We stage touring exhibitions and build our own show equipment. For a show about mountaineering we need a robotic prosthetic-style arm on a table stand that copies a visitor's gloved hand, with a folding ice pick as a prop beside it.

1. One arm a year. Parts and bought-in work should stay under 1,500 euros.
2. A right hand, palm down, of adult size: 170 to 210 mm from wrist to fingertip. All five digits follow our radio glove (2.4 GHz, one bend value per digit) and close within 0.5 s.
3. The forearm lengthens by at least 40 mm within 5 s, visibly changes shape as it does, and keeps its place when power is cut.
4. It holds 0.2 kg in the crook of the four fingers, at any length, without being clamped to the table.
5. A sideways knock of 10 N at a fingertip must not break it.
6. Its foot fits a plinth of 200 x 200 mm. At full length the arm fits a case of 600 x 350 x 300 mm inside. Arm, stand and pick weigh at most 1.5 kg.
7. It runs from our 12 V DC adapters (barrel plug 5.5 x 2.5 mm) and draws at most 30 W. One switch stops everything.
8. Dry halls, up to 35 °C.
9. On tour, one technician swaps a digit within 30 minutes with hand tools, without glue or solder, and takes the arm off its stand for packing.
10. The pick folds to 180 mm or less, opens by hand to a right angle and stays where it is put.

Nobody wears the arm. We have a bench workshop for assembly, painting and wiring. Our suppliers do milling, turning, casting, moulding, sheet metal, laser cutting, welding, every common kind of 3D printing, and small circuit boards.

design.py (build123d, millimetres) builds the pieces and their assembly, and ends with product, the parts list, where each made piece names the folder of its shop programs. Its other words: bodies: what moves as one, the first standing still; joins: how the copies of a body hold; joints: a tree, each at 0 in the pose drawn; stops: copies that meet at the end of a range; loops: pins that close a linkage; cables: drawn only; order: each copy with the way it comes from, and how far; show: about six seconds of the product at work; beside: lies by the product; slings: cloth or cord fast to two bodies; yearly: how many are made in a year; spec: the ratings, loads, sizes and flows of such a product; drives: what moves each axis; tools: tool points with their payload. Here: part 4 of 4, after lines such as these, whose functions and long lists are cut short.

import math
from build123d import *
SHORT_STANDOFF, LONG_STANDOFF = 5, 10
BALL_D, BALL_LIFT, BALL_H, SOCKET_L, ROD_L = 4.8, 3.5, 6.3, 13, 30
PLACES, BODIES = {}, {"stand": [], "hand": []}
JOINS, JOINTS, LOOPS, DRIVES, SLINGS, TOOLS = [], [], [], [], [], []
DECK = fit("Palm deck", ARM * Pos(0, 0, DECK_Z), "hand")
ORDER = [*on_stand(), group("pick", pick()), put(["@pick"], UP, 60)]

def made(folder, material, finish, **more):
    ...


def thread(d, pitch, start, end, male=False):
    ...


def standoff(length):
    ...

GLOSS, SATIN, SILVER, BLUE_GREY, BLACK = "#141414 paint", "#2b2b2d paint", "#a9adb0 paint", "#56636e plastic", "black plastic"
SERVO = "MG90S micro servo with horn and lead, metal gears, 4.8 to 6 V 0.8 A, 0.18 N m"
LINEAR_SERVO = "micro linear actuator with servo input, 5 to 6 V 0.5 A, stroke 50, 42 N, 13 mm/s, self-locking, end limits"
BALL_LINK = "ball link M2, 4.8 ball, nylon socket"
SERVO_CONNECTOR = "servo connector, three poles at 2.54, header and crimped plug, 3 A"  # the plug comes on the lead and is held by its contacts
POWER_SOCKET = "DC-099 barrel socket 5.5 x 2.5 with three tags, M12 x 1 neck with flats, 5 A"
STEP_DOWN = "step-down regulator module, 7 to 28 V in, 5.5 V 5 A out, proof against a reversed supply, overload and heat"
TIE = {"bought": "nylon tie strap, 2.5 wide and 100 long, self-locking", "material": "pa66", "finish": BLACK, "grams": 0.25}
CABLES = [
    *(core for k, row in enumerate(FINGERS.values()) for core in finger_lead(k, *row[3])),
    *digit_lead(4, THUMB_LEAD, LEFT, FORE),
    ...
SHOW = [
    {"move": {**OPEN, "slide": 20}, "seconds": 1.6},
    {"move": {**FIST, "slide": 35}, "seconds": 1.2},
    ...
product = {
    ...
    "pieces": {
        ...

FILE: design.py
        "Palm frame": made("palm_frame", "acrylic", BLACK),
        "Palm guard": made("palm_guard", "PA12", BLACK),
        "Knuckle fork": made("knuckle_fork", "PA12", BLACK),
        "Proximal link": made("proximal_link", "PC", BLACK),
        "Middle link": made("middle_link", "PC", BLACK),
        "Tip link": made("tip_link", "PC", BLACK),
        "Finger strut": made("finger_strut", "stainless steel 304", "stainless steel"),
        "Tip strut": made("tip_strut", "stainless steel 304", "stainless steel"),
        "Pivot bush": made("pivot_bush", "brass C360", "brass"),
        "Strut bush": made("strut_bush", "brass C360", "brass"),
        "Tip strut bush": made("tip_strut_bush", "brass C360", "brass"),
        "Thumb fork": made("thumb_fork", "PA12", BLACK),
        "Thumb proximal link": made("thumb_proximal_link", "PC", BLACK),
        "Thumb middle link": made("thumb_middle_link", "PC", BLACK),
        "Thumb tip link": made("thumb_tip_link", "PA12", BLACK),
        "Thumb strut": made("thumb_strut", "stainless steel 304", "stainless steel"),
        "Proximal shell": made("proximal_shell", "resin", SATIN),
        "Middle shell": made("middle_shell", "resin", SATIN),
        "Finger cap": made("finger_cap", "resin", SATIN),
        "Thumb proximal shell": made("thumb_proximal_shell", "resin", SATIN),
        "Thumb middle shell": made("thumb_middle_shell", "resin", SATIN),
        "Thumb cap": made("thumb_cap", "resin", SATIN),
        "Back armour": made("back_armour", "resin", GLOSS),
        "Knuckle cover": made("knuckle_cover", "resin", GLOSS),
        "Thumb side cover": made("thumb_side_cover", "resin", SATIN),
        "Little side cover": made("little_side_cover", "resin", SATIN),
        "Pick half": made("pick_half", "PLA", BLUE_GREY),
        "Pick left half": made("pick_left_half", "PLA", BLUE_GREY),
        "Pick link": made("pick_link", "PLA", BLUE_GREY),
        "Pick cheek": made("pick_cheek", "PLA", BLUE_GREY),
        "Pick blade": made("pick_blade", "resin", SATIN),
        "Pick adze": made("pick_adze", "resin", SATIN),
        "Servo": {"bought": SERVO, "material": "pa6, glass-filled", "finish": BLACK, "grams": 12.7},
        "Servo output": {"bought": SERVO, "material": "brass", "finish": "brass", "grams": 0.7},
        "Servo horn": {"bought": SERVO, "material": "pom", "finish": BLACK, "grams": 0.4},
        "Link ball": {"bought": BALL_LINK, "material": "brass", "finish": "nickel", "grams": 0.4},
        "Link socket": {"bought": BALL_LINK, "material": "PA6", "finish": BLACK, "grams": 0.15, "threads": [thread(2, 0.4, [SOCKET_L, 0, 0], [5.5, 0, 0])]},
        "Pushrod": {"bought": f"ROD M2x{ROD_L}"},
        "Linear servo": {"bought": LINEAR_SERVO, "material": "pa6, glass-filled", "finish": BLACK, "grams": 32},
        "Linear servo rod": {"bought": LINEAR_SERVO, "material": "aluminium", "finish": "aluminium", "grams": 8},
        "Servo header": {"bought": SERVO_CONNECTOR, "material": "brass", "finish": BLACK, "grams": 0.2},
        "Servo plug": {"bought": SERVO_CONNECTOR, "material": "brass contacts in pa66", "finish": BLACK, "grams": 0.4},
        "Power socket": {"bought": POWER_SOCKET, "material": "pa6, glass-filled", "finish": BLACK, "grams": 2.6, "threads": [thread(12, 1, [0, 0, -14], [0, 0, 0], True)]},
        "Power socket nut": {"bought": "panel nut M12 x 1, brass", "material": "brass", "finish": "nickel", "grams": 2.1, "threads": [thread(12, 1, [0, 0, 0], [0, 0, 4.3])]},
        "Power switch": {"bought": "rectangular rocker switch 21 x 15, cut-out 19.2 x 13, 1-pole, 6 A", "material": "pa66", "finish": BLACK, "grams": 3.7},
        "Regulator": {"bought": STEP_DOWN, "material": "FR4", "finish": "green plastic", "grams": 3},
        "Standoff M2x5": standoff(SHORT_STANDOFF),
        "Standoff M2x10": standoff(LONG_STANDOFF),
        "Cable tie": TIE,
        "Pillar cable tie": TIE,
        "Trunnion spacer": {"bought": "round spacer M3 x 5, plain, outside 6, brass", "material": "brass", "finish": "brass", "grams": 0.9},
        "Insert M2": {"bought": "INSERT M2x3"},
        "Insert M3": {"bought": "INSERT M3x4"},
        "Screw M2x5": {"bought": "ISO7045 M2x5"},
        "Screw M2x6": {"bought": "ISO7045 M2x6"},
        "Screw M2x8": {"bought": "ISO7045 M2x8"},
        "Screw M2x10": {"bought": "ISO7045 M2x10"},
        "Screw M2x12": {"bought": "ISO7045 M2x12"},
        "Black screw M2x8": {"bought": "ISO7045 M2x8", "finish": "blackened steel"},
        "Screw M2x14": {"bought": "ISO7045 M2x14"},
        "Screw M2x20": {"bought": "ISO7045 M2x20"},
        "Screw M3x6": {"bought": "ISO7045 M3x6"},
        "Screw M3x8": {"bought": "ISO7045 M3x8"},
        "Forming screw 2.2x9.5": {"bought": "TAPPING 2.2x9.5"},
        "Countersunk screw M3x6": {"bought": "ISO10642 M3x6"},
        "Countersunk screw M3x8": {"bought": "ISO10642 M3x8"},
        "Cap screw M3x8": {"bought": "ISO4762 M3x8"},
        "Cap screw M3x12": {"bought": "ISO4762 M3x12", "finish": "zinc steel"},
        "Cap screw M3x16": {"bought": "ISO4762 M3x16"},
        "Cap screw M3x30": {"bought": "ISO4762 M3x30", "finish": "zinc steel"},
        "Cap screw M4x30": {"bought": "ISO4762 M4x30"},
        "Jam nut M2": {"bought": "ISO4035 M2"},
        "Lock nut M2": {"bought": "ISO10511 M2", "finish": "blackened steel"},
        "Lock nut M3": {"bought": "ISO10511 M3"},
        "Lock nut M4": {"bought": "ISO10511 M4"},
        "Dowel 4x14": {"bought": "ISO2338 4x14"},
        "Dowel 3x26": {"bought": "ISO2338 3x26"},
    },
    "bodies": BODIES,
    "joins": JOINS,
    "joints": JOINTS,
    "loops": LOOPS,
    "drives": DRIVES,
    "stops": [  # the slide's stops are the end limits inside its actuator
        {"joint": "pick", "at": 0, "between": ["Pick blade-1", "Pick half-1"]},
        {"joint": "pick", "at": 90, "between": ["Pick cheek-1", "Pick half-1"]},
    ],
    "slings": SLINGS,  # the straps are springy bands that never come taut, and the upper two slide at the wrist
    "tools": TOOLS,
    "cables": CABLES,
    "order": ORDER,
    "show": SHOW,
    "beside": [name for name in [*BODIES["stand"], *BODIES["pick blade"]] if name.startswith("Pick") and "half" not in name],
    "spec": {"grams": 1440, "volts": 12, "watts": 30},
}
